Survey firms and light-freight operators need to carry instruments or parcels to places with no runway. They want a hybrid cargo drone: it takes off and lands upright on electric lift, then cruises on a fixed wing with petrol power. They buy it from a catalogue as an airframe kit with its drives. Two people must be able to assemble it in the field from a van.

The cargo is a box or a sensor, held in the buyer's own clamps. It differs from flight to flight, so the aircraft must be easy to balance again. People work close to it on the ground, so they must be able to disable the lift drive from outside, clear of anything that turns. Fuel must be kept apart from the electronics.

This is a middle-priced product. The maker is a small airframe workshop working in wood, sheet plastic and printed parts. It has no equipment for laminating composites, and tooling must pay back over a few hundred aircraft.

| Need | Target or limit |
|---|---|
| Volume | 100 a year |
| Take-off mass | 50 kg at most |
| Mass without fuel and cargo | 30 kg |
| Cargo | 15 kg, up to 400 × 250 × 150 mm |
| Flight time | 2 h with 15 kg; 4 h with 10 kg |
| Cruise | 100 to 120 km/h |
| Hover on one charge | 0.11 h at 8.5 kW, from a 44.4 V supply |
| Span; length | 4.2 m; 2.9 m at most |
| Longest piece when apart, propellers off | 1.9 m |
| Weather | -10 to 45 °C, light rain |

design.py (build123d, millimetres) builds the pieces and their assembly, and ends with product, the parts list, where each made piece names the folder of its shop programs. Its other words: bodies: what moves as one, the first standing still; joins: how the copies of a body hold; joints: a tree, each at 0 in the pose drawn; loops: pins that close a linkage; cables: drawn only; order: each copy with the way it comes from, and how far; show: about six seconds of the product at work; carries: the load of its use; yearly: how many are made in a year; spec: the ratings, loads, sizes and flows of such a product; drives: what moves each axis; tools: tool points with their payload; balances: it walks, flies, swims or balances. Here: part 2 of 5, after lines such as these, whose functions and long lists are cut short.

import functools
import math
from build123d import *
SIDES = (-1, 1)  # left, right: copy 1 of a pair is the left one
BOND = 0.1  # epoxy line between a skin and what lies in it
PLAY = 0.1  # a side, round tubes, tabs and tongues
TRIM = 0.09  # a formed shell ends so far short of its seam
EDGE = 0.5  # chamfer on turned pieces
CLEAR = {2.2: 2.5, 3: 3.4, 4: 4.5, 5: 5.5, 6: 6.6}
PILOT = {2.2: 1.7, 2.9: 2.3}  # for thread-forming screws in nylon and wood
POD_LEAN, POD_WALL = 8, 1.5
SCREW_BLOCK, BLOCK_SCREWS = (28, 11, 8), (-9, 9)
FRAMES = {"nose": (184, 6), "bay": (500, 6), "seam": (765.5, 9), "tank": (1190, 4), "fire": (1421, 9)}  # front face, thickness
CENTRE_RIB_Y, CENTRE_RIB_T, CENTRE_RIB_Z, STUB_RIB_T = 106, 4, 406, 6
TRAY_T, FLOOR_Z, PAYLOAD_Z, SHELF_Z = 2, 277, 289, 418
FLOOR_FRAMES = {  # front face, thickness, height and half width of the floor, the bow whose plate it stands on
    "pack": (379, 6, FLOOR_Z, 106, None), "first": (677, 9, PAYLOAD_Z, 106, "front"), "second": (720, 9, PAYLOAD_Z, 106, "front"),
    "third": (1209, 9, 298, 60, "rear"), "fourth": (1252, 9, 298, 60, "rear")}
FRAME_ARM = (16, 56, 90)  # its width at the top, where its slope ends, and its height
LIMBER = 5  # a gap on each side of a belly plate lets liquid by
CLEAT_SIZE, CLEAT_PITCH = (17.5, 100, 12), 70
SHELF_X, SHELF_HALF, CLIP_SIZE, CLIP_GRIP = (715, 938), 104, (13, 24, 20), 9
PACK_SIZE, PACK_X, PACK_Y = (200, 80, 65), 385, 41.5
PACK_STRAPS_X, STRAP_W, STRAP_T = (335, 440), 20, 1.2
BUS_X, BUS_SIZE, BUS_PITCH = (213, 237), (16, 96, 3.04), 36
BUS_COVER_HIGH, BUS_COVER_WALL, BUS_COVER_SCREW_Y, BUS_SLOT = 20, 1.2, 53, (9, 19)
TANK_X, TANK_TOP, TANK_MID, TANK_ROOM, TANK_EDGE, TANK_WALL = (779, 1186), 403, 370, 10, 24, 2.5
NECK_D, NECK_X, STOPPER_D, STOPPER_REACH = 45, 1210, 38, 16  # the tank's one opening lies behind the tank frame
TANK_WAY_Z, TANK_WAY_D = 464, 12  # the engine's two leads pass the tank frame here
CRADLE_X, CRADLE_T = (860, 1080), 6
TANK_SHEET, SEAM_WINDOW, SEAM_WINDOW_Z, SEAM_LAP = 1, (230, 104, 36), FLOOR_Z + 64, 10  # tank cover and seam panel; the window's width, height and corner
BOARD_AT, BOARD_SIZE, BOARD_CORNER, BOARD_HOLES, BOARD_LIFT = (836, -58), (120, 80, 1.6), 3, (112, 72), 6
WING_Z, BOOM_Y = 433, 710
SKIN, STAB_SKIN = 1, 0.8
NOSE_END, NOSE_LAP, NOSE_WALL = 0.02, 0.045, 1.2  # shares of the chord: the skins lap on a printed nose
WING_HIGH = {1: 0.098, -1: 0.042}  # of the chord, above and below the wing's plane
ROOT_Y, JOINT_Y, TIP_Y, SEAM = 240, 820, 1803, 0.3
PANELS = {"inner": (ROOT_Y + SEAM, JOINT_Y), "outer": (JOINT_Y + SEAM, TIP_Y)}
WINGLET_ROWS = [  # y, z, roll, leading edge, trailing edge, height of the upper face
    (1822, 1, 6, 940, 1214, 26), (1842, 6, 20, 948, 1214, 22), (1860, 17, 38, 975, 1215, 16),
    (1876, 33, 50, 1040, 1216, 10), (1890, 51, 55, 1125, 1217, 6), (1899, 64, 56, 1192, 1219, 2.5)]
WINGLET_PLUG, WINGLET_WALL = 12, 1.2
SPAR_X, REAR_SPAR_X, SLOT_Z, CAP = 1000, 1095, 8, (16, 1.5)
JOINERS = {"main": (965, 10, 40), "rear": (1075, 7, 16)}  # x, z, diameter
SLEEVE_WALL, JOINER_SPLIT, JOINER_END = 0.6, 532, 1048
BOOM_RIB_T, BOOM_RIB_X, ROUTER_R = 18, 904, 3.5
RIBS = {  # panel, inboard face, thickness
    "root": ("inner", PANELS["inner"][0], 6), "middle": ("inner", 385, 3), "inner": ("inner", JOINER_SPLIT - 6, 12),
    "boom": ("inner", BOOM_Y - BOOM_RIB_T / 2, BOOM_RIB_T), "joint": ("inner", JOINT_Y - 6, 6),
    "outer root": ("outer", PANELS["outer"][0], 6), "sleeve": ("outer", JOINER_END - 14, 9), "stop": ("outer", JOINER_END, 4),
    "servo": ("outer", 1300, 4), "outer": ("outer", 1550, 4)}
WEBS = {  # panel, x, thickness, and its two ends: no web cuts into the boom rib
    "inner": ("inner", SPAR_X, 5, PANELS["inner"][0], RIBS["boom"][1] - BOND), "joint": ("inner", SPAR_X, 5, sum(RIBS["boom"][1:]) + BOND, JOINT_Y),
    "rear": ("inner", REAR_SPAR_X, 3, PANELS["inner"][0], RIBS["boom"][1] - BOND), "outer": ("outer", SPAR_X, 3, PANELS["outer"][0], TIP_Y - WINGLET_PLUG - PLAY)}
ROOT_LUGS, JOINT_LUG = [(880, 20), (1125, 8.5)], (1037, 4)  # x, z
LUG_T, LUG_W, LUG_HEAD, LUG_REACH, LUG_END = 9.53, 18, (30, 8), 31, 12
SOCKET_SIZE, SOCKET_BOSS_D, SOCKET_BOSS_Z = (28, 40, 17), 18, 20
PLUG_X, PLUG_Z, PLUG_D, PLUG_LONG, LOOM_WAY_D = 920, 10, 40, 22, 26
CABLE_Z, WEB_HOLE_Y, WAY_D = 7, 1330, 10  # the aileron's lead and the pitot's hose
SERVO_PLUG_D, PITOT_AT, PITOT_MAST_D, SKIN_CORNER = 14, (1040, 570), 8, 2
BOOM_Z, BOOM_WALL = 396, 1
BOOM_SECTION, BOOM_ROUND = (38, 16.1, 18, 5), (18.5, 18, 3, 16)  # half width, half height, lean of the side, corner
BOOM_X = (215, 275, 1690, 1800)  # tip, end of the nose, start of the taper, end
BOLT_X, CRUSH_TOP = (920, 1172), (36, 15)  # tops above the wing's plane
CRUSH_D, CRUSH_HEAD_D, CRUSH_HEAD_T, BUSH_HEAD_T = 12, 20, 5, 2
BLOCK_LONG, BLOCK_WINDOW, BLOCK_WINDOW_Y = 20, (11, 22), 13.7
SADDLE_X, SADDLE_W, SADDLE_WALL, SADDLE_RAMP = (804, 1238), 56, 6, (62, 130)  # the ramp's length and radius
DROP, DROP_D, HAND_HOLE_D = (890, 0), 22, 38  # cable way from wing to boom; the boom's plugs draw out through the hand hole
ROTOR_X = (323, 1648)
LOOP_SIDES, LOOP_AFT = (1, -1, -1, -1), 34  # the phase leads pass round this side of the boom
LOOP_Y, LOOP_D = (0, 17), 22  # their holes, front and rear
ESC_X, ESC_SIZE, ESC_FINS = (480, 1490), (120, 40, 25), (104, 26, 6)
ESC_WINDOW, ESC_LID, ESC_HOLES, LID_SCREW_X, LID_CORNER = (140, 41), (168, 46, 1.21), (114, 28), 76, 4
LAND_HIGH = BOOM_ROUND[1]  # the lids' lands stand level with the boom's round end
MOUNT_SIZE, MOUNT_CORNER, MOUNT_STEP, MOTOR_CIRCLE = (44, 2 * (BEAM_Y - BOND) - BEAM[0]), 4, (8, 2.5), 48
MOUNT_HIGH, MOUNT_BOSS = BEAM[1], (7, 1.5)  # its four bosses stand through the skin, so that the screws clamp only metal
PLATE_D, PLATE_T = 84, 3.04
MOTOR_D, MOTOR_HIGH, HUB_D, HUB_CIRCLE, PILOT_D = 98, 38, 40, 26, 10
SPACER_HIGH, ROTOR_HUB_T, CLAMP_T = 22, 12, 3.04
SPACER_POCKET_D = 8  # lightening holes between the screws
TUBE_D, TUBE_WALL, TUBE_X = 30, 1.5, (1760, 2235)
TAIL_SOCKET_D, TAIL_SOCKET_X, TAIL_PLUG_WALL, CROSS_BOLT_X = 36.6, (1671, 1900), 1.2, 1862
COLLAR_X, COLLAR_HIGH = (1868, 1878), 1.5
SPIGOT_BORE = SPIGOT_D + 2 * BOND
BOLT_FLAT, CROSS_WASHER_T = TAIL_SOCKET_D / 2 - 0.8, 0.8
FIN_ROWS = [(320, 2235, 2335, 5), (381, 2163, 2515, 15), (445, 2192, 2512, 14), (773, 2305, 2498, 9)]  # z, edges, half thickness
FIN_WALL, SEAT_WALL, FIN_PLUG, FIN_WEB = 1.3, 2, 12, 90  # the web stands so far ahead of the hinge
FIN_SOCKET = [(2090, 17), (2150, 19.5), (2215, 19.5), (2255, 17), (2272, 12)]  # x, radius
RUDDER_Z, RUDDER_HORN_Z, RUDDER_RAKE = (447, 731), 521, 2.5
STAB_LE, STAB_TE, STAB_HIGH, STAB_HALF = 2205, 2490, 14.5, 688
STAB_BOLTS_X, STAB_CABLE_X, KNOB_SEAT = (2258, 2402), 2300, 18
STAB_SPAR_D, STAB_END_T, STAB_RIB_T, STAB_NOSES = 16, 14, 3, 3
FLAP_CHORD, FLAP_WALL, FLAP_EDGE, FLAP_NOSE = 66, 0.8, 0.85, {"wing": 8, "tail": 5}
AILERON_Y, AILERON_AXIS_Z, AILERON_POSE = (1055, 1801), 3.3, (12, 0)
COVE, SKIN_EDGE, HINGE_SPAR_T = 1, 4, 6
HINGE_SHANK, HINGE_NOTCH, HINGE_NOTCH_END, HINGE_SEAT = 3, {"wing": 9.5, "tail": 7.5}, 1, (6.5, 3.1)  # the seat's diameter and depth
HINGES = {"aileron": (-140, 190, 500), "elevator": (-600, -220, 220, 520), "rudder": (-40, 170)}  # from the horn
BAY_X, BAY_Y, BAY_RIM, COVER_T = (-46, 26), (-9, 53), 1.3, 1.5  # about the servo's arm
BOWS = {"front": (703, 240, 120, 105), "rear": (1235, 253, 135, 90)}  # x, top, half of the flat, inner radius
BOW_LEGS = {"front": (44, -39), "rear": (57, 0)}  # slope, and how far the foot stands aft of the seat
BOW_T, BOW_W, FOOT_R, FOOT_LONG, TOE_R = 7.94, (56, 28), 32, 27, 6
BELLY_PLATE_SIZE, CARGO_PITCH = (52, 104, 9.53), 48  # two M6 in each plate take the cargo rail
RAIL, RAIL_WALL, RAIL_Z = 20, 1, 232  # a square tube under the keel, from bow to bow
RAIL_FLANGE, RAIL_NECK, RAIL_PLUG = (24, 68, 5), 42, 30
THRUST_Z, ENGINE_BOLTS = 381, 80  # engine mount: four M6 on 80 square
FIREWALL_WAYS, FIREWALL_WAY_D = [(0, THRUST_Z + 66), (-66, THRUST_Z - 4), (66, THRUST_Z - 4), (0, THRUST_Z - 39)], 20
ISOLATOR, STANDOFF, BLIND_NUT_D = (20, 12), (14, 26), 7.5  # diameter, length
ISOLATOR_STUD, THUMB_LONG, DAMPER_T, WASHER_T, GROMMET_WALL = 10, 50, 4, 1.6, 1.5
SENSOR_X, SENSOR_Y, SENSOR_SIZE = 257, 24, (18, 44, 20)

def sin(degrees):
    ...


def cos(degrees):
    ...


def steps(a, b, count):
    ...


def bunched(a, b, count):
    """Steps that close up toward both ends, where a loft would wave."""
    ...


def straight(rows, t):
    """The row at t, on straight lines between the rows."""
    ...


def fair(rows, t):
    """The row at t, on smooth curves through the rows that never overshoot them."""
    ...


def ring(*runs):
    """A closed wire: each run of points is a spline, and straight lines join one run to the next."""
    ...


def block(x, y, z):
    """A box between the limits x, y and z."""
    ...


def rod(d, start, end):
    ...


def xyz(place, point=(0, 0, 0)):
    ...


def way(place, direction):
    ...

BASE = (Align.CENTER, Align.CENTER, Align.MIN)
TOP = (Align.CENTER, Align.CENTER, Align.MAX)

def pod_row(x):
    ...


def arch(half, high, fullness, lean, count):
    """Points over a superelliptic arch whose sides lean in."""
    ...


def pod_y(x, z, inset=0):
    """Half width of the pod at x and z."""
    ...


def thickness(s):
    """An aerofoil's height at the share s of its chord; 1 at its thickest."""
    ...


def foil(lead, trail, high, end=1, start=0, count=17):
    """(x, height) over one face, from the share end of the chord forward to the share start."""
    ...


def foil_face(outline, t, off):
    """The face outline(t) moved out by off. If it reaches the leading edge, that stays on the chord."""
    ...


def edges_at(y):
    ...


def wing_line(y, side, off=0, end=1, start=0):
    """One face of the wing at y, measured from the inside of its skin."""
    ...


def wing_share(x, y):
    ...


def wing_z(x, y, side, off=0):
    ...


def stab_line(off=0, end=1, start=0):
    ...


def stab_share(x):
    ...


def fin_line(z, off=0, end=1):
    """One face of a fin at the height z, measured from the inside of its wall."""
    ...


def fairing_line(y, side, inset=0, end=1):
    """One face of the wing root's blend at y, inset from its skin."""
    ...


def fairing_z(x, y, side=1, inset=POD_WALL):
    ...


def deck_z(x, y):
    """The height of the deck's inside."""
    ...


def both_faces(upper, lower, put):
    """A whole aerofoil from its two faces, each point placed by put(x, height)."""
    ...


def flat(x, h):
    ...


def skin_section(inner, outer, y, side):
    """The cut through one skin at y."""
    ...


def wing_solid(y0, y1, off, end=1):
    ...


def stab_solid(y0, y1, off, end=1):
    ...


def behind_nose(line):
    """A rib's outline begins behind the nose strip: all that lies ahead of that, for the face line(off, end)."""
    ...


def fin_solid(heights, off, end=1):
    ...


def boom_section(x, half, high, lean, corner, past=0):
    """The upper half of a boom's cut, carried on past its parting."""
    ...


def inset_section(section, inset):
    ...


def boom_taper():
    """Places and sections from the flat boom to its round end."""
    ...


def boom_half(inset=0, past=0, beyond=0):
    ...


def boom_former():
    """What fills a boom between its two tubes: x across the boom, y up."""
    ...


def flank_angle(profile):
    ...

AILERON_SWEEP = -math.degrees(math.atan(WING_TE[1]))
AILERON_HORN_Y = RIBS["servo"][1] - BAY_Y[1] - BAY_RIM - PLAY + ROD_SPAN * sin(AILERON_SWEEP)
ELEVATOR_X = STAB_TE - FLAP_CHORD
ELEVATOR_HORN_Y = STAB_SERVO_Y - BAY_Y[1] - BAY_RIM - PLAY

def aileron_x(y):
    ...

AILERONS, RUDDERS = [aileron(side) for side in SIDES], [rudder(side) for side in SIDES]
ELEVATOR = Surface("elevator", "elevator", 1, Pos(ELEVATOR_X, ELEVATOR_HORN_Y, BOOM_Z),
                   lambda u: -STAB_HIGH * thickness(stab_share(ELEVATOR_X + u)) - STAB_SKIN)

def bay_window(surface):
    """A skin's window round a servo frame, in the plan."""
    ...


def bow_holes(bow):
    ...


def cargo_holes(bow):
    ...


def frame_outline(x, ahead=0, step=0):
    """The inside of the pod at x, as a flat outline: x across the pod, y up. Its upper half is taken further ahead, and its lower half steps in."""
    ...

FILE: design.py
def make_tank_cover():
    """Over the tank and out into both wing roots: it parts the tank's bay from the avionics"""
    x0, x1, z = sum(FRAMES["seam"]) + PLAY, FRAMES["tank"][0] - PLAY, CENTRE_RIB_Z - BOND - TANK_SHEET

    def root_y(x):
        return straight([(fairing_z(x, y, -1, POD_WALL + 4 * BOND), y) for y in steps(120, 200, 41)], z)[0]

    def outline(start, half):
        right = [(x, half(x), 0) for x in steps(start, x1, 24)]
        return Face(ring([(x, -y, 0) for x, y, _ in right], right[::-1]))
    with BuildPart() as cover:  # cut square, to the narrower outline of its underside
        with BuildSketch(Plane.XY.offset(z)):
            add([outline(x0, lambda x: pod_y(x, z, POD_WALL + BOND)), outline(800, root_y)])
        extrude(amount=TANK_SHEET)
    return cover.part


def make_tank_frame():
    """A closed wall, out into both wing roots: every fuel joint lies behind it, and the avionics ahead of it"""
    x, t = FRAMES["tank"]
    spans = steps(CENTRE_RIB_Y, ROOT_Y - STUB_RIB_T - PLAY, 14)
    ear = Face(ring(*[[flat(y, fairing_z(x + t, y, side, POD_WALL + 2 * BOND)) for y in spans[::side]] for side in SIDES]))
    with BuildPart() as frame:
        with BuildSketch():
            add([frame_outline(x + t), ear, ear.mirror(Plane.YZ)])
            with Locations((0, TANK_MID)):
                Circle(NECK_D / 2 + GROMMET_WALL, mode=Mode.SUBTRACT)
            with Locations((0, TANK_WAY_Z)):
                Circle(TANK_WAY_D / 2, mode=Mode.SUBTRACT)
        extrude(amount=t)
    return frame.part


def plate_z(bow):
    """Where a belly plate lies inside its land."""
    return BOWS[bow][1] + POD_WALL + 0.03


def floor_frame(name):
    """It carries a tray, and spreads a bow's load into the pod's sides"""
    x, t, floor, half, bow_name = FLOOR_FRAMES[name]
    wide, slope, high = FRAME_ARM
    inner = [(half, floor), (pod_y(x, floor + slope) - wide - 6, floor + slope), (pod_y(x, floor + high) - wide, floor + high), (250, floor + high), (250, 600)]
    with BuildPart() as frame:
        with BuildSketch():
            add(frame_outline(x + t * bool(bow_name)))
            Polygon(*inner, *[(-y, z) for y, z in inner[::-1]], align=None, mode=Mode.SUBTRACT)
            if bow_name:
                with Locations((0, plate_z(bow_name) + BELLY_PLATE_SIZE[2] + BOND / 2)):
                    Rectangle(BELLY_PLATE_SIZE[1] + 2 * LIMBER, 30, align=(Align.CENTER, Align.MAX), mode=Mode.SUBTRACT)
        extrude(amount=t)
    return frame.part


def make_pack_frame():
    return floor_frame("pack")


def make_first_bow_frame():
    return floor_frame("first")


def make_second_bow_frame():
    return floor_frame("second")


def make_third_bow_frame():
    return floor_frame("third")


def make_fourth_bow_frame():
    return floor_frame("fourth")


def make_firewall():
    x, t = FRAMES["fire"]
    with BuildPart() as wall:
        with BuildSketch():
            add(frame_outline(x + t))
            with Locations((0, THRUST_Z)):
                with GridLocations(ENGINE_BOLTS, ENGINE_BOLTS, 2, 2):
                    Circle((BLIND_NUT_D + 0.2) / 2, mode=Mode.SUBTRACT)
            with Locations(*FIREWALL_WAYS):
                Circle(FIREWALL_WAY_D / 2, mode=Mode.SUBTRACT)
        extrude(amount=t)
    return wall.part


def sleeve_d(tube):
    return JOINERS[tube][2] + 2 * PLAY + 2 * SLEEVE_WALL


def make_centre_rib():
    """It carries the wing's sleeves between two frames."""
    x0, x1 = sum(FRAMES["seam"]) + PLAY, FRAMES["tank"][0] - PLAY
    with BuildPart() as rib:
        with BuildSketch():
            top = [(x, deck_z(x, CENTRE_RIB_Y + CENTRE_RIB_T) - 8 * BOND, 0) for x in steps(x1, x0, 12)]
            add(Face(ring(top, [(x0, CENTRE_RIB_Z, 0)], [(x1, CENTRE_RIB_Z, 0)])))
            for tube, (x, z, _) in JOINERS.items():
                with Locations((x, WING_Z + z)):
                    Circle(sleeve_d(tube) / 2 + PLAY, mode=Mode.SUBTRACT)
            with Locations((862, WING_Z + 12)):
                SlotOverall(120, 34, mode=Mode.SUBTRACT)
            with Locations((1024, WING_Z + 8), (1135, WING_Z + 4)):
                SlotOverall(54, 30, mode=Mode.SUBTRACT)
        extrude(amount=CENTRE_RIB_T)
    return rib.part


def make_cleat():
    with BuildPart() as cleat:
        Box(*CLEAT_SIZE, align=TOP)
        with GridLocations(1, CLEAT_PITCH, 1, 2):
            Hole(PILOT[2.9] / 2)
    return cleat.part


def cleat_x(frame, face):
    """The middle of a cleat on a frame's front (-1) or rear (1) face."""
    x, t = FRAMES[frame]
    return x + t / 2 + face * (t + CLEAT_SIZE[0]) / 2


FLOOR_CLEATS = [cleat_x("nose", 1), cleat_x("bay", -1), cleat_x("bay", 1), cleat_x("seam", -1)]
STOP_X = PACK_X - PACK_SIZE[0] / 2 - CLEAT_SIZE[0] / 2 - 0.5


def cleat_holes(*places):
    return [(x, side * CLEAT_PITCH / 2) for x in places for side in SIDES]


def bus_cover_holes():
    return [(sum(BUS_X) / 2, side * BUS_COVER_SCREW_Y) for side in SIDES]


def make_battery_tray():
    x0, x1 = sum(FRAMES["nose"]) + 0.5, FRAMES["bay"][0] - 0.5
    with BuildPart() as tray:
        with BuildSketch():
            Polygon((x0, -70), (290, -104), (x1, -104), (x1, 104), (290, 104), (x0, 70), align=None)
            with Locations(*cleat_holes(*FLOOR_CLEATS[:2], STOP_X), *bus_cover_holes()):
                Circle(CLEAR[3] / 2, mode=Mode.SUBTRACT)
            with Locations(*[(x, k * BUS_PITCH) for x in BUS_X for k in (-1, 0, 1)]):
                Circle(CLEAR[5] / 2, mode=Mode.SUBTRACT)
            with Locations(*[(x, k * 2 * PACK_Y) for x in PACK_STRAPS_X for k in (-1, 0, 1)]):
                SlotOverall(STRAP_W + 8, 5, mode=Mode.SUBTRACT)
            with Locations((PACK_X, 0)):
                with GridLocations(1, 2 * PACK_Y, 1, 2):
                    RectangleRounded(64, 50, 8, mode=Mode.SUBTRACT)
        extrude(amount=TRAY_T)
    return tray.part


def make_payload_tray():
    x0, x1 = sum(FRAMES["bay"]) + 0.5, FRAMES["seam"][0] - 0.5
    with BuildPart() as tray:
        with BuildSketch():
            with Locations(((x0 + x1) / 2, 0)):
                RectangleRounded(x1 - x0, 210, 6)
                with GridLocations(50, 50, 4, 3):
                    Circle(CLEAR[5] / 2, mode=Mode.SUBTRACT)
                with GridLocations(130, 184, 2, 2):
                    SlotOverall(STRAP_W + 10, 4, mode=Mode.SUBTRACT)
            with Locations(*cleat_holes(*FLOOR_CLEATS[2:])):
                Circle(CLEAR[3] / 2, mode=Mode.SUBTRACT)
        extrude(amount=TRAY_T)
    return tray.part


def board_holes():
    return [(BOARD_AT[0] + i * BOARD_HOLES[0] / 2, BOARD_AT[1] + j * BOARD_HOLES[1] / 2) for i in SIDES for j in SIDES]


def make_avionics_tray():
    with BuildPart() as tray:
        with BuildSketch():
            with Locations((sum(SHELF_X) / 2, 0)):
                RectangleRounded(SHELF_X[1] - SHELF_X[0], 2 * SHELF_HALF, 6)
            with Locations(*cleat_holes(cleat_x("seam", -1)), *board_holes()):
                Circle(CLEAR[3] / 2, mode=Mode.SUBTRACT)
            with Locations(BOARD_AT):
                RectangleRounded(BOARD_HOLES[0] - 20, BOARD_HOLES[1] - 20, 8, mode=Mode.SUBTRACT)
        extrude(amount=TRAY_T)
    return tray.part


def make_tray_clip():
    """Bonded to a centre rib. A rear corner of the avionics tray slides into it, and is nipped; the tray's underside is z = 0"""
    long, wide, high = CLIP_SIZE
    with BuildPart() as clip:
        with BuildSketch(Plane.XZ):
            with Locations((long / 2 - CLIP_GRIP, 0)):
                RectangleRounded(long, high, 1)
            mouth = [(-CLIP_GRIP, -1), (2 - CLIP_GRIP, 0), (0.5, 0), (0.5, TRAY_T - 0.04), (2 - CLIP_GRIP, TRAY_T - 0.04), (-CLIP_GRIP, TRAY_T + 1)]
            Polygon(*mouth, align=None, mode=Mode.SUBTRACT)
        extrude(amount=wide / 2, both=True)
    return clip.part


def make_busbar():
    with BuildPart() as bar:
        with BuildSketch():
            RectangleRounded(*BUS_SIZE[:2], 3)
            with GridLocations(1, BUS_PITCH, 1, 3):
                Circle(CLEAR[5] / 2, mode=Mode.SUBTRACT)
        extrude(amount=BUS_SIZE[2])
    return bar.part


def make_busbar_cover():
    """It shuts each bar in a cell of its own, and the leads fill its slots"""
    wall, high = BUS_COVER_WALL, BUS_COVER_HIGH
    cell = BUS_SIZE[0] + 1, BUS_SIZE[1] + 1
    with BuildPart() as cover:
        with BuildSketch():
            for x in BUS_X:
                with Locations((x, 0)):
                    RectangleRounded(cell[0] + 2 * wall, cell[1] + 2 * wall, 2 + wall)
            with Locations(*bus_cover_holes()):
                RectangleRounded(BUS_X[1] - BUS_X[0] - BUS_SIZE[0] + 4, 11, 3)
        extrude(amount=high)
        add(block((BUS_X[0], BUS_X[1]), (-cell[1] / 2, cell[1] / 2), (high - wall, high)))
        with BuildSketch():
            with Locations(*[(x, 0) for x in BUS_X]):
                RectangleRounded(*cell, 2)
        extrude(amount=high - wall, mode=Mode.SUBTRACT)
        with BuildSketch():
            with Locations((BUS_X[0], 0), *[(x, side * BUS_PITCH) for x in BUS_X for side in SIDES]):
                SlotOverall(*BUS_SLOT[::-1], rotation=90)
        extrude(amount=high, mode=Mode.SUBTRACT)
        add(block((BUS_X[1], SENSOR_X), (-SENSOR_Y, SENSOR_Y), (0, SENSOR_SIZE[2] - 5)), mode=Mode.SUBTRACT)  # the two sensors close this
        with Locations(*bus_cover_holes()):
            Cylinder(PILOT[2.9] / 2, 12, align=BASE, mode=Mode.SUBTRACT)
    return cover.part


def make_power_board():
    with BuildPart() as board:
        with BuildSketch():
            RectangleRounded(*BOARD_SIZE[:2], BOARD_CORNER)
            with GridLocations(*BOARD_HOLES, 2, 2):
                Circle(1.6, mode=Mode.SUBTRACT)
        extrude(amount=BOARD_SIZE[2])
    return board.part


def tank_runs(x, inset=0):
    """The upper and lower outline of the tank at x: it follows the belly."""
    half, keel = pod_y(x, TANK_MID) - TANK_ROOM - inset, pod_row(x)[2] + TANK_ROOM + inset
    upper = [(y, TANK_MID + h) for y, h in arch(half, TANK_TOP - inset - TANK_MID, 5, 3, 25)]
    lower = [(y, TANK_MID - h) for y, h in arch(half, TANK_MID - keel, 2.5, 6, 25)]
    return upper, lower[::-1]


def tank_ring(x, inset=0, at=None):
    return ring(*[[(x if at is None else at, y, z) for y, z in run] for run in tank_runs(x, inset)])


@functools.cache
def tank_body(wall=0):
    x0, x1 = TANK_X[0] + TANK_EDGE, TANK_X[1] - TANK_EDGE
    r = TANK_EDGE - wall
    ends = [Solid.make_loft([tank_ring(x, wall + r * (1 - cos(a)), x + side * r * sin(a)) for a in steps(0, 80, 5)])
            for x, side in ((x0, -1), (x1, 1))]
    neck = rod(NECK_D - 2 * wall, (x1 - 2, 0, TANK_MID), (NECK_X - wall, 0, TANK_MID))
    return Solid.make_loft([tank_ring(x, wall) for x in bunched(x0, x1, 9)]).fuse(*ends, neck)


def make_fuel_tank():
    """12 litres, and air above them. The seamless shell stays in the pod; stopper, clunk and hoses come out by the service window"""
    with BuildPart() as tank:
        add(tank_body())
        add(tank_body(TANK_WALL), mode=Mode.SUBTRACT)
        add(rod(STOPPER_D, (NECK_X - 2 * TANK_WALL, 0, TANK_MID), (NECK_X, 0, TANK_MID)), mode=Mode.SUBTRACT)
    return tank.part


def tank_cradle(x):
    with BuildPart() as cradle:
        with BuildSketch():
            add(frame_outline(x + CRADLE_T))
            add(Face(ring(*[[flat(*p) for p in run] for run in tank_runs(x, -STRAP_T - 0.3)])), mode=Mode.SUBTRACT)
            with Locations((0, TANK_MID - 20)):
                Rectangle(500, 300, align=(Align.CENTER, Align.MIN), mode=Mode.SUBTRACT)
        extrude(amount=CRADLE_T)
    return cradle.part


def make_front_cradle():
    return tank_cradle(CRADLE_X[0])


def make_rear_cradle():
    return tank_cradle(CRADLE_X[1])


def seat_holes():
    """Through a bow's seat into its belly plate: four for the bow, two for cargo."""
    return [(x - BOWS["front"][0], y) for x, y, _ in bow_holes("front") + cargo_holes("front")]


def make_belly_plate():
    with BuildPart() as plate:
        with BuildSketch():
            RectangleRounded(*BELLY_PLATE_SIZE[:2], 8)
            RectangleRounded(32, CARGO_PITCH - 18, 8, mode=Mode.SUBTRACT)
        extrude(amount=BELLY_PLATE_SIZE[2])
        with Locations(*seat_holes()):
            Hole(3)
    return plate.part


def bow_leg(name):
    """The length of a bow's straight leg."""
    (_, top, _, radius), (slope, _) = BOWS[name], BOW_LEGS[name]
    return (top - (radius + FOOT_R + BOW_T) * (1 - cos(slope)) - BOW_T) / sin(slope)


def bow(name):
    """Its seat is z = 0."""
    (_, top, seat, radius), (slope, rake) = BOWS[name], BOW_LEGS[name]
    leg, mid = bow_leg(name), BOW_T / 2
    knee = Vector(seat + (radius + mid) * sin(slope), -mid - (radius + mid) * (1 - cos(slope)))
    ankle = knee + Vector(cos(slope), -sin(slope)) * leg
    heel = Vector(ankle.X + (FOOT_R + mid) * sin(slope), mid - top)
    with BuildPart() as part:
        with BuildSketch(Plane.YZ):
            with BuildLine():
                for up in SIDES:
                    off = Vector(sin(slope), cos(slope)) * up * mid
                    Line((0, up * mid - mid), (seat, up * mid - mid))
                    TangentArc((seat, up * mid - mid), knee + off, tangent=(1, 0))
                    Line(knee + off, ankle + off)
                    TangentArc(heel + (0, up * mid), ankle + off, tangent=(-1, 0))
                    Line(heel + (0, up * mid), heel + (FOOT_LONG, up * mid))
                Line((0, 0), (0, -BOW_T))
                Line(heel + (FOOT_LONG, mid), heel + (FOOT_LONG, -mid))
            make_face()
        extrude(amount=BOW_W[0], both=True)
        with BuildSketch(Plane((0, knee.X, knee.Y), x_dir=(1, 0, 0), z_dir=(0, sin(slope), cos(slope)))):
            edge = [(0, BOW_W[0] / 2, -400), (0, BOW_W[0] / 2, 0), (rake, BOW_W[1] / 2, leg), (rake, BOW_W[1] / 2, leg + 80)]
            Polygon(*[(u + half, v) for u, half, v in edge], *[(u - half, v) for u, half, v in edge[::-1]], align=None)
        extrude(amount=300, both=True, mode=Mode.INTERSECT)
        fillet(part.edges().filter_by(Axis.Z).group_by(Axis.Y)[-1], TOE_R)
        with Locations(*[(x, y, 0) for x, y in seat_holes() if y > 0]):
            Hole(CLEAR[6] / 2, 2 * BOW_T)
        mirror(about=Plane.XZ)
    return part.part


def make_front_bow():
    return bow("front")


def make_rear_bow():
    return bow("rear")


def rail_end(name):
    """Screwed under a bow's seat, which is z = 0; its plug is bonded into the cargo rail"""
    (long, wide, t), edge = RAIL_FLANGE, BOW_W[0] / 2 + 0.5
    z, plug = RAIL_Z - BOWS[name][1] + BOW_T, RAIL - 2 * (RAIL_WALL + BOND)
    with BuildPart() as end:
        with BuildSketch():
            SlotOverall(wide, long, rotation=90)
            Polygon((0, 1 - wide / 2), (edge, -RAIL), (edge, RAIL), (0, wide / 2 - 1), align=None)
        extrude(amount=-t)
        with BuildSketch(Plane.XZ):
            Polygon((-long / 2, 0), (-long / 2, -t), (edge - 10, z - RAIL / 2), (RAIL_NECK, z - RAIL / 2), (RAIL_NECK, z + RAIL / 2), (edge, 0), align=None)
        extrude(amount=RAIL / 2, both=True)
        with BuildSketch(Plane.YZ.offset(RAIL_NECK)):
            with Locations((0, z)):
                RectangleRounded(plug, plug, 1)
        extrude(amount=RAIL_PLUG)
        chamfer(end.faces().sort_by(Axis.X)[-1].edges(), 0.8)
        with GridLocations(1, CARGO_PITCH, 1, 2):
            Hole(CLEAR[6] / 2, 2 * t)
    return end.part


def make_front_rail_end():
    return rail_end("front")


def make_rear_rail_end():
    return rail_end("rear")


# ---------------------------------------------------------------- wing

def skin_holes(panel, face, side):
    """(x, span, d) of the drilled holes in a skin."""
    if panel == "outer":
        return []
    holes = [(x, BOOM_Y, (CRUSH_HEAD_D if face > 0 else CRUSH_D) + 0.5) for x in BOLT_X]
    if face < 0:
        holes += [(DROP[0], BOOM_Y, DROP_D), (JOINT_LUG[0], JOINT_Y - LUG_REACH, SOCKET_BOSS_D + 0.5)]
        holes += [(*PITOT_AT, PITOT_MAST_D + 0.2)] * (side > 0)
    return holes


def skin_cutouts(face):
    """The aileron's notch and the servo's window in the right outer skins."""
    y0, y1 = AILERON_Y[0] - 2, TIP_Y + 10
    with BuildSketch() as cutouts:
        Polygon((aileron_x(y0) - SKIN_EDGE, y0), (aileron_x(y0) + 90, y0), (aileron_x(y0) + 90, y1), (aileron_x(y1) - SKIN_EDGE, y1), align=None)
        fillet(cutouts.vertices(), SKIN_CORNER)
        if face < 0:
            add(bay_window(AILERONS[1]))
    return cutouts.sketch


def wing_skin(panel, face, side):
    with BuildPart() as skin:
        add(Solid.make_loft([skin_section(*[wing_line(y, face, off, start=NOSE_END) for off in (0, SKIN)], y, face) for y in PANELS[panel]], ruled=True))
        for x, y, d in skin_holes(panel, face, side):
            with Locations((x, y)):
                Cylinder(d / 2, 100, mode=Mode.SUBTRACT)
        if panel == "outer":
            extrude(skin_cutouts(face), 60, both=True, mode=Mode.SUBTRACT)
        if side < 0:
            mirror(about=Plane.XZ, mode=Mode.REPLACE)
    return skin.part


def make_left_inner_upper_skin():
    return wing_skin("inner", 1, -1)


def make_right_inner_upper_skin():
    return wing_skin("inner", 1, 1)


def make_left_inner_lower_skin():
    return wing_skin("inner", -1, -1)


def make_right_inner_lower_skin():
    return wing_skin("inner", -1, 1)


def make_left_outer_upper_skin():
    return wing_skin("outer", 1, -1)


def make_right_outer_upper_skin():
    return wing_skin("outer", 1, 1)


def make_left_outer_lower_skin():
    return wing_skin("outer", -1, -1)


def make_right_outer_lower_skin():
    return wing_skin("outer", -1, 1)


def nose_strip(solid, y0, y1, skin, side=1):
    """A leading edge, hollow between its end walls; both skins lap on it. solid(y0, y1, off, end) is the aerofoil's."""
    inside = y0 + NOSE_WALL, y1 - NOSE_WALL
    with BuildPart() as strip:
        add([solid(y0, y1, skin, 0.96 * NOSE_END), solid(y0, y1, -BOND, NOSE_LAP)])
        add([solid(*inside, skin - NOSE_WALL, 0.65 * NOSE_END), solid(*inside, -BOND - NOSE_WALL, 1.2 * NOSE_LAP)], mode=Mode.SUBTRACT)
        if side < 0:
            mirror(about=Plane.XZ, mode=Mode.REPLACE)
    return strip.part


OUTER_MIDDLE = sum(PANELS["outer"]) / 2
NOSE_SPANS = {"inner": PANELS["inner"], "middle": (PANELS["outer"][0], OUTER_MIDDLE), "outer": (OUTER_MIDDLE + BOND, TIP_Y - BOND)}


def make_left_inner_nose():
    return nose_strip(wing_solid, *NOSE_SPANS["inner"], SKIN, -1)


def make_right_inner_nose():
    return nose_strip(wing_solid, *NOSE_SPANS["inner"], SKIN)


def make_left_middle_nose():
    return nose_strip(wing_solid, *NOSE_SPANS["middle"], SKIN, -1)


def make_right_middle_nose():
    return nose_strip(wing_solid, *NOSE_SPANS["middle"], SKIN)


def make_left_outer_nose():
    return nose_strip(wing_solid, *NOSE_SPANS["outer"], SKIN, -1)


def make_right_outer_nose():
    return nose_strip(wing_solid, *NOSE_SPANS["outer"], SKIN)


def spar_span(panel):
    y0, y1 = PANELS[panel]
    return y0, y1 - (WINGLET_PLUG + PLAY) * (panel == "outer")


def cap_z(panel, y, face):
    """Where a spar cap lies on its web: on a straight line, a bond under the skin."""
    def under(at):
        return min(face * wing_z(SPAR_X + side * CAP[0] / 2, at, face) for side in SIDES) - BOND - CAP[1]
    y0, y1 = spar_span(panel)
    line = [(y0, under(y0)), (y1, under(y1))]
    sag = max(straight(line, at)[0] - under(at) for at in steps(y0, y1, 9))
    return face * (straight(line, y)[0] - sag)


def cap_place(panel, face, side):
    y0, y1 = spar_span(panel)
    slope = math.degrees(math.atan((cap_z(panel, y1, face) - cap_z(panel, y0, face)) / (y1 - y0)))
    y = (y0 + y1) / 2
    return Pos(SPAR_X, side * y, WING_Z + cap_z(panel, y, face) + face * CAP[1] / 2) * Rot(side * slope, 0, 0)


def crosses(web, rib):
    return WEBS[web][3] <= RIBS[rib][1] and sum(RIBS[rib][1:]) <= WEBS[web][4]


def spar_openings(rib, corner=0):
    """What the spars and sleeves take out of a rib; a router leaves round corners beside the caps."""
    panel, y0, t = RIBS[rib]
    with BuildSketch() as openings:
        for face in SIDES:
            seat = face * (min(face * cap_z(panel, y, face) for y in (y0, y0 + t)) - 0.05)
            with Locations((SPAR_X, seat + face * 10)):
                RectangleRounded(CAP[0] + 2 * corner, 20, corner) if corner else Rectangle(CAP[0] + 2 * PLAY, 20)
        for _, x, web_t, _, _ in [WEBS[web] for web in WEBS if crosses(web, rib)]:
            with Locations((x, SLOT_Z)):
                Rectangle(web_t + 2 * PLAY, 60, align=(Align.CENTER, Align.MIN))
        if y0 + t <= JOINER_END:
            for tube, (x, z, _) in JOINERS.items():
                with Locations((x, z)):
                    Circle(sleeve_d(tube) / 2 + PLAY)
    return openings.sketch


def rib_outline(y, end):
    with BuildSketch() as outline:
        add(Face(both_faces(wing_line(y, 1, -BOND, end), wing_line(y, -1, -BOND, end), flat)))
        add(behind_nose(functools.partial(wing_line, y, 1)), mode=Mode.SUBTRACT)
    return outline.face()


def cable_x(y):
    return PLUG_X - 10 if y < BOOM_Y else edges_at(max(y, JOINT_Y + 1))[0] + 44


def lug_slots(lugs):
    with BuildSketch() as slots:
        with Locations(*lugs):
            Rectangle(LUG_W + 2 * PLAY, LUG_T + 2 * PLAY)
    return slots.sketch


def root_openings():
    with BuildSketch() as openings:
        add(lug_slots(ROOT_LUGS))
        with Locations((PITOT_AT[0], CABLE_Z)):
            Circle(SERVO_PLUG_D / 2 + PLAY)
        with Locations((PLUG_X, PLUG_Z)):
            Circle(PLUG_D / 2 + PLAY)
    return openings.sketch


def hinge_spar_x(y):
    """The front face of the aileron's spar."""
    return aileron_x(y) - FLAP_NOSE["wing"] - COVE - HINGE_SPAR_T


def wing_rib(name):
    _, y, t = RIBS[name]
    end = wing_share(hinge_spar_x(y + t) - PLAY, y + t) if y > AILERON_Y[0] else 0.92
    with BuildPart() as rib:
        with BuildSketch():
            add(rib_outline(y + t, end))
            add(spar_openings(name), mode=Mode.SUBTRACT)
            if name in ("root", "joint", "outer root"):
                add(root_openings() if name == "root" else lug_slots([JOINT_LUG]), mode=Mode.SUBTRACT)
            else:
                with Locations((SPAR_X + 38, CABLE_Z)):
                    SlotOverall(38, 20 if y < 1500 else 14, mode=Mode.SUBTRACT)
            if name != "root":
                with Locations((cable_x(y), PLUG_Z if y < BOOM_Y else CABLE_Z)):
                    Circle((LOOM_WAY_D if y < BOOM_Y else SERVO_PLUG_D) / 2 + PLAY, mode=Mode.SUBTRACT)
        extrude(amount=t)
    return rib.part


def make_root_rib():
    return wing_rib("root")


def make_middle_rib():
    return wing_rib("middle")


def make_inner_rib():
    return wing_rib("inner")


def make_joint_rib():
    return wing_rib("joint")


def make_outer_root_rib():
    return wing_rib("outer root")


def make_sleeve_rib():
    return wing_rib("sleeve")


def make_stop_rib():
    return wing_rib("stop")


def make_servo_rib():
    return wing_rib("servo")


def make_outer_rib():
    return wing_rib("outer")


def make_stub_rib():
    """It closes the pod's wing root."""
    with BuildPart() as rib:
        with BuildSketch():
            upper, lower = (fairing_line(ROOT_Y, face, POD_WALL + BOND, 0.9) for face in (1, -1))
            add(Face(both_faces(upper, lower, flat)))
            add(root_openings(), mode=Mode.SUBTRACT)
            for tube, (x, z, _) in JOINERS.items():
                with Locations((x, z)):
                    Circle(sleeve_d(tube) / 2 + PLAY, mode=Mode.SUBTRACT)
        extrude(amount=STUB_RIB_T)
    return rib.part


def make_boom_rib():
    """The hard point of a boom: the heads of the two crush sleeves bear on its seats"""
    reach = CRUSH_HEAD_D / 2 + ROUTER_R
    with BuildPart() as rib:
        with BuildSketch():
            add(rib_outline(sum(RIBS["boom"][1:]), 0.92))
            with Locations((BOOM_RIB_X, 0)):
                Rectangle(100, 100, align=(Align.MAX, Align.CENTER), mode=Mode.SUBTRACT)
            add(spar_openings("boom", ROUTER_R), mode=Mode.SUBTRACT)
            for end, x, top in zip(SIDES, BOLT_X, CRUSH_TOP):
                with Locations((x + end * (30 - reach), top - CRUSH_HEAD_T + 10)):
                    RectangleRounded(60, 20, ROUTER_R, mode=Mode.SUBTRACT)
            with Locations((SPAR_X + 34, SLOT_Z + 1)):
                SlotOverall(40, 18, mode=Mode.SUBTRACT)
        extrude(amount=BOOM_RIB_T)
        add([rod(CRUSH_D + 2 * BOND, (x, -40, BOOM_RIB_T / 2), (x, 60, BOOM_RIB_T / 2)) for x in BOLT_X], mode=Mode.SUBTRACT)
    return rib.part


def spar_web(name):
    """Between the caps or, without caps, the skins; slotted from below for the ribs that it crosses."""
    panel, x, t, y0, y1 = WEBS[name]

    def edge(y, face):
        return y, cap_z(panel, y, face) - face * 0.05 if x == SPAR_X else wing_z(x + t / 2, y, face, -BOND)
    with BuildPart() as web:
        with BuildSketch():
            Polygon(edge(y0, -1), edge(y1, -1), edge(y1, 1), edge(y0, 1), align=None)
            for _, y, rib_t in [RIBS[rib] for rib in RIBS if crosses(name, rib)]:
                with Locations((y + rib_t / 2, SLOT_Z)):
                    Rectangle(rib_t + 2 * PLAY, 60, align=(Align.CENTER, Align.MAX), mode=Mode.SUBTRACT)
            if panel == "outer":
                with Locations((WEB_HOLE_Y, CABLE_Z)):
                    Circle(WAY_D / 2, mode=Mode.SUBTRACT)
        extrude(amount=t)
    return web.part


def make_inner_spar_web():
    return spar_web("inner")


def make_joint_spar_web():
    return spar_web("joint")


def make_outer_spar_web():
    return spar_web("outer")


def make_rear_spar_web():
    return spar_web("rear")


def aileron_spar_span():
    """Its ends, along the hinge line from the horn."""
    return [(y - AILERON_HORN_Y) / cos(AILERON_SWEEP) for y in (sum(RIBS["stop"][1:]) + 0.7, TIP_Y - WINGLET_PLUG - 0.7)]


def make_aileron_spar():
    ends = aileron_spar_span()

    def edge(face):
        return [(u, wing_z(hinge_spar_x(y := AILERON_HORN_Y + u) + HINGE_SPAR_T, y, face, -BOND) - AILERON_AXIS_Z, 0) for u in steps(*ends, 5)]
    with BuildPart() as spar:
        with BuildSketch():
            add(Face(ring(edge(-1), edge(1)[::-1])))
        extrude(amount=HINGE_SPAR_T)
        with Locations(*[(u, 0) for u in HINGES["aileron"]]):
            Hole((HINGE_SHANK + 0.1) / 2)
    return spar.part

def winglet(side):
    def section(y, wall=0, end=1):
        z, roll, lead, trail, high = fair(rows, max(y, TIP_Y))
        highs = [high * WING_HIGH[face] / WING_HIGH[1] for face in (1, -1)]
        if wall:
            faces = [foil(lead + wall * (1.5 + 6 * sin(roll)), trail - 8 * wall, h + SKIN - wall, end) for h in highs]
        else:
            faces = [foil_face(lambda _: foil(lead + SKIN, trail - SKIN, h), 0, SKIN) for h in highs]
        return both_faces(*faces, lambda x, h: (x, y - h * sin(roll), z + h * cos(roll)))
    lead, trail = edges_at(TIP_Y)
    rows = [(TIP_Y, 0, 0, lead, trail, WING_HIGH[1] * (trail - lead)), *WINGLET_ROWS]
    with BuildPart() as tip:
        add(Solid.make_loft([section(y) for y in bunched(TIP_Y, rows[-1][0], 14)]))
        # hollow, with a plug that is bonded between the skins
        plug = rib_outline(TIP_Y, wing_share(hinge_spar_x(TIP_Y) + HINGE_SPAR_T, TIP_Y))
        extrude(Plane.XZ.offset(-TIP_Y) * plug, WINGLET_PLUG, dir=(0, -1, 0))
        room = [section(y, 2 * WINGLET_WALL + SKIN, 0.73) for y in (TIP_Y - WINGLET_PLUG - 1, TIP_Y + 1.5)]
        room += [section(y, WINGLET_WALL, 0.92) for y in steps(TIP_Y + 3, rows[-3][0], 10)]
        add(Solid.make_loft(room, ruled=True), mode=Mode.SUBTRACT)
        if side < 0:
            mirror(about=Plane.XZ, mode=Mode.REPLACE)
    return tip.part


def make_left_winglet():
    return winglet(-1)


def make_right_winglet():
    return winglet(1)


def make_wing_lug():
    """Its head bears on the inside of a root rib; the joint lies at y = 0"""
    seat = SEAM + RIBS["root"][2]
    with BuildPart() as lug:
        with BuildSketch():
            with Locations((0, (seat - LUG_REACH - LUG_END) / 2)):
                Rectangle(LUG_W, seat + LUG_REACH + LUG_END)
            chamfer(vertices().group_by(Axis.Y)[0], 3)
            with Locations((0, seat + LUG_HEAD[1] / 2)):
                RectangleRounded(*LUG_HEAD, 2)
        extrude(amount=LUG_T)
        with Locations((0, -LUG_REACH)):
            Hole(3)
    return lug.part


def make_lug_socket():
    wide, long, high = SOCKET_SIZE
    with BuildPart() as socket:
        with Locations((0, -STUB_RIB_T - long / 2, 0)):
            Box(wide, long, high)
        fillet(socket.edges().filter_by(Axis.Y), 3)
        with Locations((0, -LUG_REACH, 0)):
            Cylinder(SOCKET_BOSS_D / 2, SOCKET_BOSS_Z, align=BASE)
            Hole(CLEAR[6] / 2, 40)
        add(block((-LUG_W / 2 - 0.3, LUG_W / 2 + 0.3), (-LUG_REACH - LUG_END - 0.5, 0), (-LUG_T / 2 - 0.4, LUG_T / 2 + 0.02)), mode=Mode.SUBTRACT)
    return socket.part


def crush_long(k):
    return WING_Z + CRUSH_TOP[k] - BOOM_Z - BOOM_SECTION[1]


def bush(d, long, bore):
    with BuildPart() as part:
        Cylinder(d / 2, long, align=BASE)
        Hole(bore / 2)
        chamfer(part.edges().filter_by(GeomType.CIRCLE), EDGE)
    return part.part


def headed_bush(long, head):
    """Its head's outer face is z = 0. A boom bolt clamps a crush sleeve and a boom bush end to end, and their heads hold wing and boom between them."""
    with BuildPart() as part:
        Cylinder(CRUSH_HEAD_D / 2, head, align=BASE)
        Cylinder(CRUSH_D / 2, long, align=BASE)
        Hole(CLEAR[6] / 2)
        ends = part.edges().filter_by(GeomType.CIRCLE).group_by(Axis.Z)
        chamfer(ends[0] + ends[-1], EDGE)
    return part.part


def make_front_crush_sleeve():
    return headed_bush(crush_long(0), CRUSH_HEAD_T)


def make_rear_crush_sleeve():
    return headed_bush(crush_long(1), CRUSH_HEAD_T)


BUSH_LONG = 2 * BOOM_SECTION[1] + BUSH_HEAD_T


def make_boom_bush():
    return headed_bush(BUSH_LONG, BUSH_HEAD_T)


# ---------------------------------------------------------------- booms

def motor_holes():
    return [(MOTOR_CIRCLE / 2 * cos(a), MOTOR_CIRCLE / 2 * sin(a)) for a in range(45, 360, 90)]


def loop_x(k):
    """Where the phase leads leave the boom's underside, between motor and controller."""
    return ROTOR_X[k] + math.copysign(LOOP_AFT, ESC_X[k] - ROTOR_X[k])


def lid_holes():
    return [(end * LID_SCREW_X, v) for end in SIDES for v in BLOCK_SCREWS]


def controller_holes():
    return [(i * ESC_HOLES[0] / 2, j * ESC_HOLES[1] / 2) for i in SIDES for j in SIDES]


def controller_lands(inset=0):
    """The flat seats of the two lids, with sides at 45 degrees"""
    def section(x, z):
        grow = LAND_HIGH - z - inset * math.sqrt(2)
        with BuildSketch() as land:
            RectangleRounded(*(size + 2 * grow for size in ESC_LID[:2]), LID_CORNER + grow)
        return Pos(x, 0, z) * land.sketch.wire()
    return [Solid.make_loft([section(x, z - inset) for z in (BOOM_SECTION[1] - 0.5, LAND_HIGH)], ruled=True) for x in ESC_X]


def controller_windows():
    """A speed controller goes in through each of these, from below"""
    with BuildSketch(Plane.XY.offset(BOOM_SECTION[1])) as windows:
        with Locations(*[(x, 0) for x in ESC_X]):
            RectangleRounded(*ESC_WINDOW, LID_CORNER)
    return windows.sketch


def boom_holes(face):
    holes = [(x, 0, CRUSH_D + 0.5) for x in BOLT_X]
    holes += [(x + u, v, MOUNT_BOSS[0] + 1 if face > 0 else 8.5) for x in ROTOR_X for u, v in motor_holes()]
    if face > 0:
        return holes + [(*DROP, HAND_HOLE_D)]
    return holes + [(x + u, v, CLEAR[2.2]) for x in ESC_X for u, v in lid_holes()] + [(loop_x(k), -LOOP_Y[k], LOOP_D) for k in (0, 1)]


def boom_shell(face):
    with BuildPart() as shell:
        add(boom_half())
        add(boom_half(BOOM_WALL, 3, 5), mode=Mode.SUBTRACT)
        split(bisect_by=Plane.XY.offset(TRIM))
        if face < 0:
            add(controller_lands())
            add(controller_lands(BOOM_WALL), mode=Mode.SUBTRACT)
            extrude(controller_windows(), 10, mode=Mode.SUBTRACT)
        add([rod(d, (x, y, 10), (x, y, 30)) for x, y, d in boom_holes(face)], mode=Mode.SUBTRACT)
    return shell.part


def make_boom_top():
    return boom_shell(1)


def make_boom_bottom():
    return boom_shell(-1)


def make_controller_lid():
    """The speed controller is screwed to it, and its fins stand out through the window in the rotor's wash"""
    with BuildPart() as lid:
        with BuildSketch():
            RectangleRounded(*ESC_LID[:2], LID_CORNER)
            RectangleRounded(ESC_FINS[0] + 1, ESC_FINS[1] + 1, 1, mode=Mode.SUBTRACT)
            for holes, d in ((lid_holes(), CLEAR[2.2]), (controller_holes(), CLEAR[3])):
                with Locations(*holes):
                    Circle(d / 2, mode=Mode.SUBTRACT)
        extrude(amount=ESC_LID[2])
    return lid.part


def make_boom_block():
    """It joins the boom's two tubes round a boom bush, and lets leads and plugs by"""
    with BuildPart() as part:
        with BuildSketch(Plane.YZ):
            add(boom_former())
            with GridLocations(2 * BLOCK_WINDOW_Y, 1, 2, 1):
                RectangleRounded(*BLOCK_WINDOW, 3, mode=Mode.SUBTRACT)
        extrude(amount=BLOCK_LONG / 2, both=True)
        Hole(CRUSH_D / 2 + BOND)
    return part.part


def make_spigot_block():
    """It holds the front end of the tail spigot between the boom's tubes, and lets the phase leads by"""
    with BuildPart() as part:
        with BuildSketch(Plane.YZ):
            add(boom_former())
            Circle(SPIGOT_BORE / 2, mode=Mode.SUBTRACT)
            with Locations((SPIGOT_BORE / 2 + 1, 0)):
                RectangleRounded(12, 18, 2, align=(Align.MIN, Align.CENTER), mode=Mode.SUBTRACT)
        extrude(amount=BLOCK_LONG)
    return part.part


def make_saddle():
    """It fills the wedge between the boom's flat top and the wing."""
    x0, x1 = SADDLE_X
    seat = BOOM_Z + BOOM_SECTION[1] + BOND - WING_Z
    wing = wing_solid(BOOM_Y - 60, BOOM_Y + 60, SKIN + BOND).moved(Pos(0, -BOOM_Y, 0))
    with BuildPart() as saddle:
        with BuildSketch(Plane.XZ):
            with BuildLine():
                ramp, radius = SADDLE_RAMP
                Polyline((x0, seat + 1), (x0, seat), (x1, seat), (x1 - 12, -2), (x0 + ramp, -2))
                RadiusArc((x0 + ramp, -2), (x0, seat + 1), radius)
            make_face()
        extrude(amount=SADDLE_W / 2, both=True)
        add(wing, mode=Mode.SUBTRACT)
        add(wing.mirror(Plane.XZ), mode=Mode.SUBTRACT)
        with BuildSketch():
            with Locations(*[(x, 0) for x in BOLT_X]):
                Circle(CRUSH_D / 2 + 0.3)
            with Locations(DROP):
                Circle(HAND_HOLE_D / 2)
            with Locations((sum(BOLT_X) / 2, 0)):
                RectangleRounded(BOLT_X[1] - BOLT_X[0] - 24, SADDLE_W - 2 * SADDLE_WALL, 8)
            with Locations(((BOLT_X[1] + x1) / 2 - 2, 0)):
                RectangleRounded(x1 - BOLT_X[1] - 28, SADDLE_W - 2 * SADDLE_WALL, 8)
        extrude(amount=-40, mode=Mode.SUBTRACT)
    return saddle.part


def make_motor_mount():
    """Bonded between the boom's tubes; the rear one also holds the tail spigot. The screws' heads lie in its two steps"""
    (long, wide), (step, rise) = MOUNT_SIZE, MOUNT_STEP
    with BuildPart() as mount:
        with BuildSketch():
            RectangleRounded(long, wide, MOUNT_CORNER)
        extrude(amount=-MOUNT_HIGH)
        with Locations(*motor_holes()):
            Cylinder(MOUNT_BOSS[0] / 2, MOUNT_BOSS[1], align=BASE)
            Hole(CLEAR[4] / 2)
        with Locations(*[(0, side * wide / 2, -MOUNT_HIGH) for side in SIDES]):
            Box(long, 2 * step, 2 * rise, mode=Mode.SUBTRACT)
        add(rod(SPIGOT_BORE, (-long, 0, -MOUNT_HIGH / 2), (long, 0, -MOUNT_HIGH / 2)), mode=Mode.SUBTRACT)
    return mount.part


def make_motor_plate():
    with BuildPart() as plate:
        with BuildSketch():
            Circle(PLATE_D / 2)
            Circle(12, mode=Mode.SUBTRACT)
            with Locations(*motor_holes()):
                Circle(CLEAR[4] / 2, mode=Mode.SUBTRACT)
        extrude(amount=PLATE_T)
    return plate.part


def hub_holes(first=45):
    return [(HUB_CIRCLE / 2 * cos(a), HUB_CIRCLE / 2 * sin(a)) for a in range(first, 360, 90)]


def make_rotor_spacer():
    with BuildPart() as spacer:
        add(bush(HUB_D, SPACER_HIGH, PILOT_D))
        with Locations(*hub_holes()):
            Hole(CLEAR[4] / 2)
        with Locations(*hub_holes(0)):
            Hole(SPACER_POCKET_D / 2)
    return spacer.part


def make_clamp_plate():
    with BuildPart() as plate:
        with BuildSketch():
            Circle(HUB_D / 2)
            Circle((PILOT_D + 0.4) / 2, mode=Mode.SUBTRACT)
            with Locations(*hub_holes()):
                Circle(CLEAR[4] / 2, mode=Mode.SUBTRACT)
        extrude(amount=CLAMP_T)
    return plate.part


def make_tail_socket():
    """A fairing round the tail's joint, which the spigot carries. Its plug is bonded into the boom's taper."""
    x0, x1 = TAIL_SOCKET_X
    outer, bore, end = TAIL_SOCKET_D / 2, TUBE_D / 2 + 0.15, BOOM_X[3]
    plug, room = (Solid.make_loft([boom_section(x, *inset_section(row, BOOM_WALL + 1.6 * BOND + wall)) for x, row in boom_taper()]) for wall in (0, TAIL_PLUG_WALL))
    room &= block((BOOM_X[2] + 2, TUBE_X[0] - 3), (-50, 50), (-1, 50))
    front, back = COLLAR_X
    collar = [(back, outer), (back - COLLAR_HIGH, outer + COLLAR_HIGH), (front + COLLAR_HIGH, outer + COLLAR_HIGH), (front, outer)]
    with BuildPart() as socket:
        with BuildSketch(Plane.YZ.offset(x0)):
            add(boom_former())
        extrude(amount=BOOM_X[2] - x0)
        add([plug, plug.mirror(Plane.XY)])
        with BuildSketch(Plane.XY):
            Polygon((end, 0), (x1, 0), (x1, bore + 1.6), *collar, (end + PLAY, outer), (end + PLAY, bore + 1.4), (end, bore + 1.4), align=None)
        revolve(axis=Axis.X)
        with BuildSketch(Plane.XY):
            Polygon((x0, 0), (x1, 0), (x1, bore + 0.6), (x1 - 1, bore), (TUBE_X[0], bore), (TUBE_X[0], SPIGOT_BORE / 2), (x0, SPIGOT_BORE / 2), align=None)
        revolve(axis=Axis.X, mode=Mode.SUBTRACT)
        add([room, room.mirror(Plane.XY)], mode=Mode.SUBTRACT)
        for side in SIDES:
            add(rod(10, (CROSS_BOLT_X, 0, side * BOLT_FLAT), (CROSS_BOLT_X, 0, side * 30)), mode=Mode.SUBTRACT)
        with Locations((CROSS_BOLT_X, 0, 0)):
            Hole(4.2 / 2, 30)
    return socket.part


# ---------------------------------------------------------------- tail

def fin_root(side):
    """The ventral fin, with the tail tube's socket and the stabiliser's seat. It stands on y = 0."""
    (z0, *_), (z1, *_), (z2, *_) = FIN_ROWS[:3]
    seat, tube_axis = BOOM_Y - STAB_HALF, Axis((0, 0, BOOM_Z), (1, 0, 0))

    def stab_section(off, end):
        return Plane.XZ * Pos(0, BOOM_Z) * Face(both_faces(*[stab_line(off, stab_share(end))] * 2, flat))
    with BuildPart() as root:
        add(fin_solid((z0, z1, z2), FIN_WALL))
        extrude(stab_section(STAB_SKIN, ELEVATOR_X - SKIN_EDGE), seat, dir=(0, -1, 0))
        add(fin_solid((z0 + 6, z1, z2), 0, 0.88), mode=Mode.SUBTRACT)
        extrude(stab_section(STAB_SKIN - SEAT_WALL, ELEVATOR_X - SKIN_EDGE - SEAT_WALL), seat - SEAT_WALL, dir=(0, -1, 0), mode=Mode.SUBTRACT)
        with BuildSketch(Plane.XY.offset(BOOM_Z)):
            bore = [(x, r - SEAT_WALL) for x, r in FIN_SOCKET[-2:]]
            Polygon((FIN_SOCKET[0][0], 0), (TUBE_X[1] + 3, 0), (TUBE_X[1] + 3, TUBE_D / 2), *bore, *FIN_SOCKET[::-1], align=None)
        revolve(axis=tube_axis)
        add(rod(TUBE_D + 0.3, (FIN_SOCKET[0][0], 0, BOOM_Z), (TUBE_X[1], 0, BOOM_Z)), mode=Mode.SUBTRACT)
        # cable ways from the tube to the rudder's servo and to the stabiliser
        add(rod(12, (TUBE_X[1], 0, BOOM_Z + 10), (FIN_SOCKET[-1][0], 0, BOOM_Z + 10)), mode=Mode.SUBTRACT)
        add(rod(12, (STAB_CABLE_X + 12, 0, BOOM_Z), (STAB_CABLE_X + 12, -seat, BOOM_Z)), mode=Mode.SUBTRACT)
        for x in STAB_BOLTS_X:
            add(rod(13, (x, -seat, BOOM_Z), (x, KNOB_SEAT, BOOM_Z)))
            add(rod(CLEAR[6], (x, -seat, BOOM_Z), (x, KNOB_SEAT, BOOM_Z)), mode=Mode.SUBTRACT)
        if side < 0:
            mirror(about=Plane.XZ, mode=Mode.REPLACE)
    return root.part


def make_left_fin_root():
    return fin_root(-1)


def make_right_fin_root():
    return fin_root(1)


def rudder_span():
    """Its ends, along the hinge line upward from the horn."""
    return [(z - RUDDER_HORN_Z) / cos(RUDDER_RAKE) for z in RUDDER_Z]


def fin_blade(side):
    z0, z1 = FIN_ROWS[2][0], FIN_ROWS[3][0]
    home = Pos(0, -BOOM_Y, 0)
    hinge, bay = home * RUDDERS[1].hinge, home * RUDDERS[1].bay
    low, high = (-u for u in rudder_span())
    nose = FLAP_NOSE["tail"] + COVE
    hollow = fin_solid((z0, z1 - 2), 0, 0.85) & block((-500, -nose - HINGE_SPAR_T), (-400, 200), (-30, 30)).moved(hinge)
    with BuildPart() as blade:
        add(fin_solid((z0, z1), FIN_WALL))
        # hollow, with a plug into the root and a web
        add(Solid.extrude(Face(both_faces(*[fin_line(z0, -0.2, 0.72)] * 2, lambda x, h: (x, h, z0))), (0, 0, -FIN_PLUG)))
        add(hollow - block((-FIN_WEB - 0.6, -FIN_WEB + 0.6), (-400, -20), (-30, 30)).moved(hinge), mode=Mode.SUBTRACT)
        add(Solid.extrude(Face(both_faces(*[fin_line(z0, -1.6, 0.7)] * 2, lambda x, h: (x, h, z0 + 4))), (0, 0, -FIN_PLUG - 4)), mode=Mode.SUBTRACT)
        add(Solid.make_loft([both_faces(*[fin_line(z0, off, end)] * 2, lambda x, h: (x, h, z)) for z, off, end in ((z0, 0.4, 0.72), (z0 + 2, 0.2, 0.72))], ruled=True)
            - Solid.extrude(Face(both_faces(*[fin_line(z0, -1.6, 0.7)] * 2, lambda x, h: (x, h, z0 + 4))), (0, 0, -8)))
        add(block((-SKIN_EDGE + 1, 100), (high - 1.5, low + 20), (-30, 30)).moved(hinge) & block((2300, 2600), (-40, 40), (z0, z1)), mode=Mode.SUBTRACT)
        add(rod(2 * nose, xyz(hinge, (0, high - 1.5, 0)), xyz(hinge, (0, low + 4, 0))), mode=Mode.SUBTRACT)
        for u in HINGES["rudder"]:
            add(rod(HINGE_SHANK + 0.2, xyz(hinge, (-30, -u, 0)), xyz(hinge, (0, -u, 0))), mode=Mode.SUBTRACT)
        extrude(bay_outline(BAY_RIM + 0.15).moved(bay * Pos(0, 0, -4)), 16, dir=way(bay, (0, 0, -1)), mode=Mode.SUBTRACT)
        if side < 0:
            mirror(about=Plane.XZ, mode=Mode.REPLACE)
    return blade.part


def make_left_fin():
    return fin_blade(-1)


def make_right_fin():
    return fin_blade(1)


STAB_SKIN_END = stab_share(ELEVATOR_X - SKIN_EDGE + 1)


def stab_skin(face):
    with BuildPart() as skin:
        extrude(Face(skin_section(*[stab_line(off, STAB_SKIN_END, NOSE_END) for off in (0, STAB_SKIN)], 0, face)), STAB_HALF, both=True)
        if face < 0:
            extrude(bay_window(ELEVATOR), -40, mode=Mode.SUBTRACT)
    return skin.part


def make_stabiliser_upper_skin():
    return stab_skin(1)


def make_stabiliser_lower_skin():
    return stab_skin(-1)


STAB_NOSE_PITCH = 2 * STAB_HALF / STAB_NOSES


def make_stabiliser_nose():
    return nose_strip(stab_solid, BOND / 2, STAB_NOSE_PITCH - BOND / 2, STAB_SKIN)


STAB_SPAR_X = ELEVATOR_X - FLAP_NOSE["tail"] - COVE - HINGE_SPAR_T
STAB_SPAR_HIGH = 2 * (STAB_HIGH * thickness(stab_share(STAB_SPAR_X + HINGE_SPAR_T)) - BOND)


def stab_rib_outline():
    with BuildSketch() as outline:
        add(Face(both_faces(*[stab_line(-BOND, stab_share(STAB_SPAR_X - PLAY))] * 2, flat)))
        add(behind_nose(stab_line), mode=Mode.SUBTRACT)
    return outline.face()


def make_stabiliser_rib():
    with BuildPart() as rib:
        with BuildSketch():
            add(stab_rib_outline())
            with Locations((STAB_BOLTS_X[0], 0)):
                Circle(STAB_SPAR_D / 2 + PLAY, mode=Mode.SUBTRACT)
            with Locations((STAB_CABLE_X + 20, 0)):
                SlotOverall(70, 15, mode=Mode.SUBTRACT)
        extrude(amount=STAB_RIB_T)
    return rib.part


def make_stabiliser_end():
    """It takes the two thumb screws in inserts, and the spar tube on a spigot"""
    with BuildPart() as end:
        extrude(stab_rib_outline(), STAB_END_T, dir=(0, 0, 1))
        with Locations((STAB_BOLTS_X[0], 0, STAB_END_T)):
            Cylinder(STAB_SPAR_D / 2 - 1 - PLAY, 16, align=BASE)
        with Locations(*[(x, 0, 0) for x in STAB_BOLTS_X]):
            Cylinder(3.5, STAB_END_T - 1.5, align=BASE, mode=Mode.SUBTRACT)
        with BuildSketch():
            with Locations((STAB_CABLE_X + 26, 0)):
                SlotOverall(100, 16)
        extrude(amount=STAB_END_T, mode=Mode.SUBTRACT)
    return end.part


def make_elevator_spar():
    with BuildPart() as spar:
        Box(HINGE_SPAR_T, 2 * STAB_HALF, STAB_SPAR_HIGH)
        for u in HINGES["elevator"]:
            add(rod(HINGE_SHANK + 0.1, (-10, ELEVATOR_HORN_Y + u, 0), (10, ELEVATOR_HORN_Y + u, 0)), mode=Mode.SUBTRACT)
    return spar.part


# ---------------------------------------------------------------- control surfaces and linkages

def flank(profile, along, depth=0):
    """(x, height) on a surface's upper flank: so far along it from the round nose, and so far under it."""
    r, slope = FLAP_NOSE[profile] - depth, flank_angle(profile)
    return r * sin(slope) + along * cos(slope), r * cos(slope) - along * sin(slope)


def flank_long(profile):
    return FLAP_CHORD * cos(flank_angle(profile))


def flap_section(profile, upper, depth=0):
    """The round nose, so far under the outside, and behind it the upper corners and their mirror images."""
    corners = [flank(profile, 0, depth), *upper]
    corners += [(x, -h) for x, h in corners[::-1]]
    with BuildSketch() as section:
        with BuildLine():
            Polyline(*corners)
            ThreePointArc(corners[-1], (depth - FLAP_NOSE[profile], 0), corners[0])
        make_face()
    return section.sketch
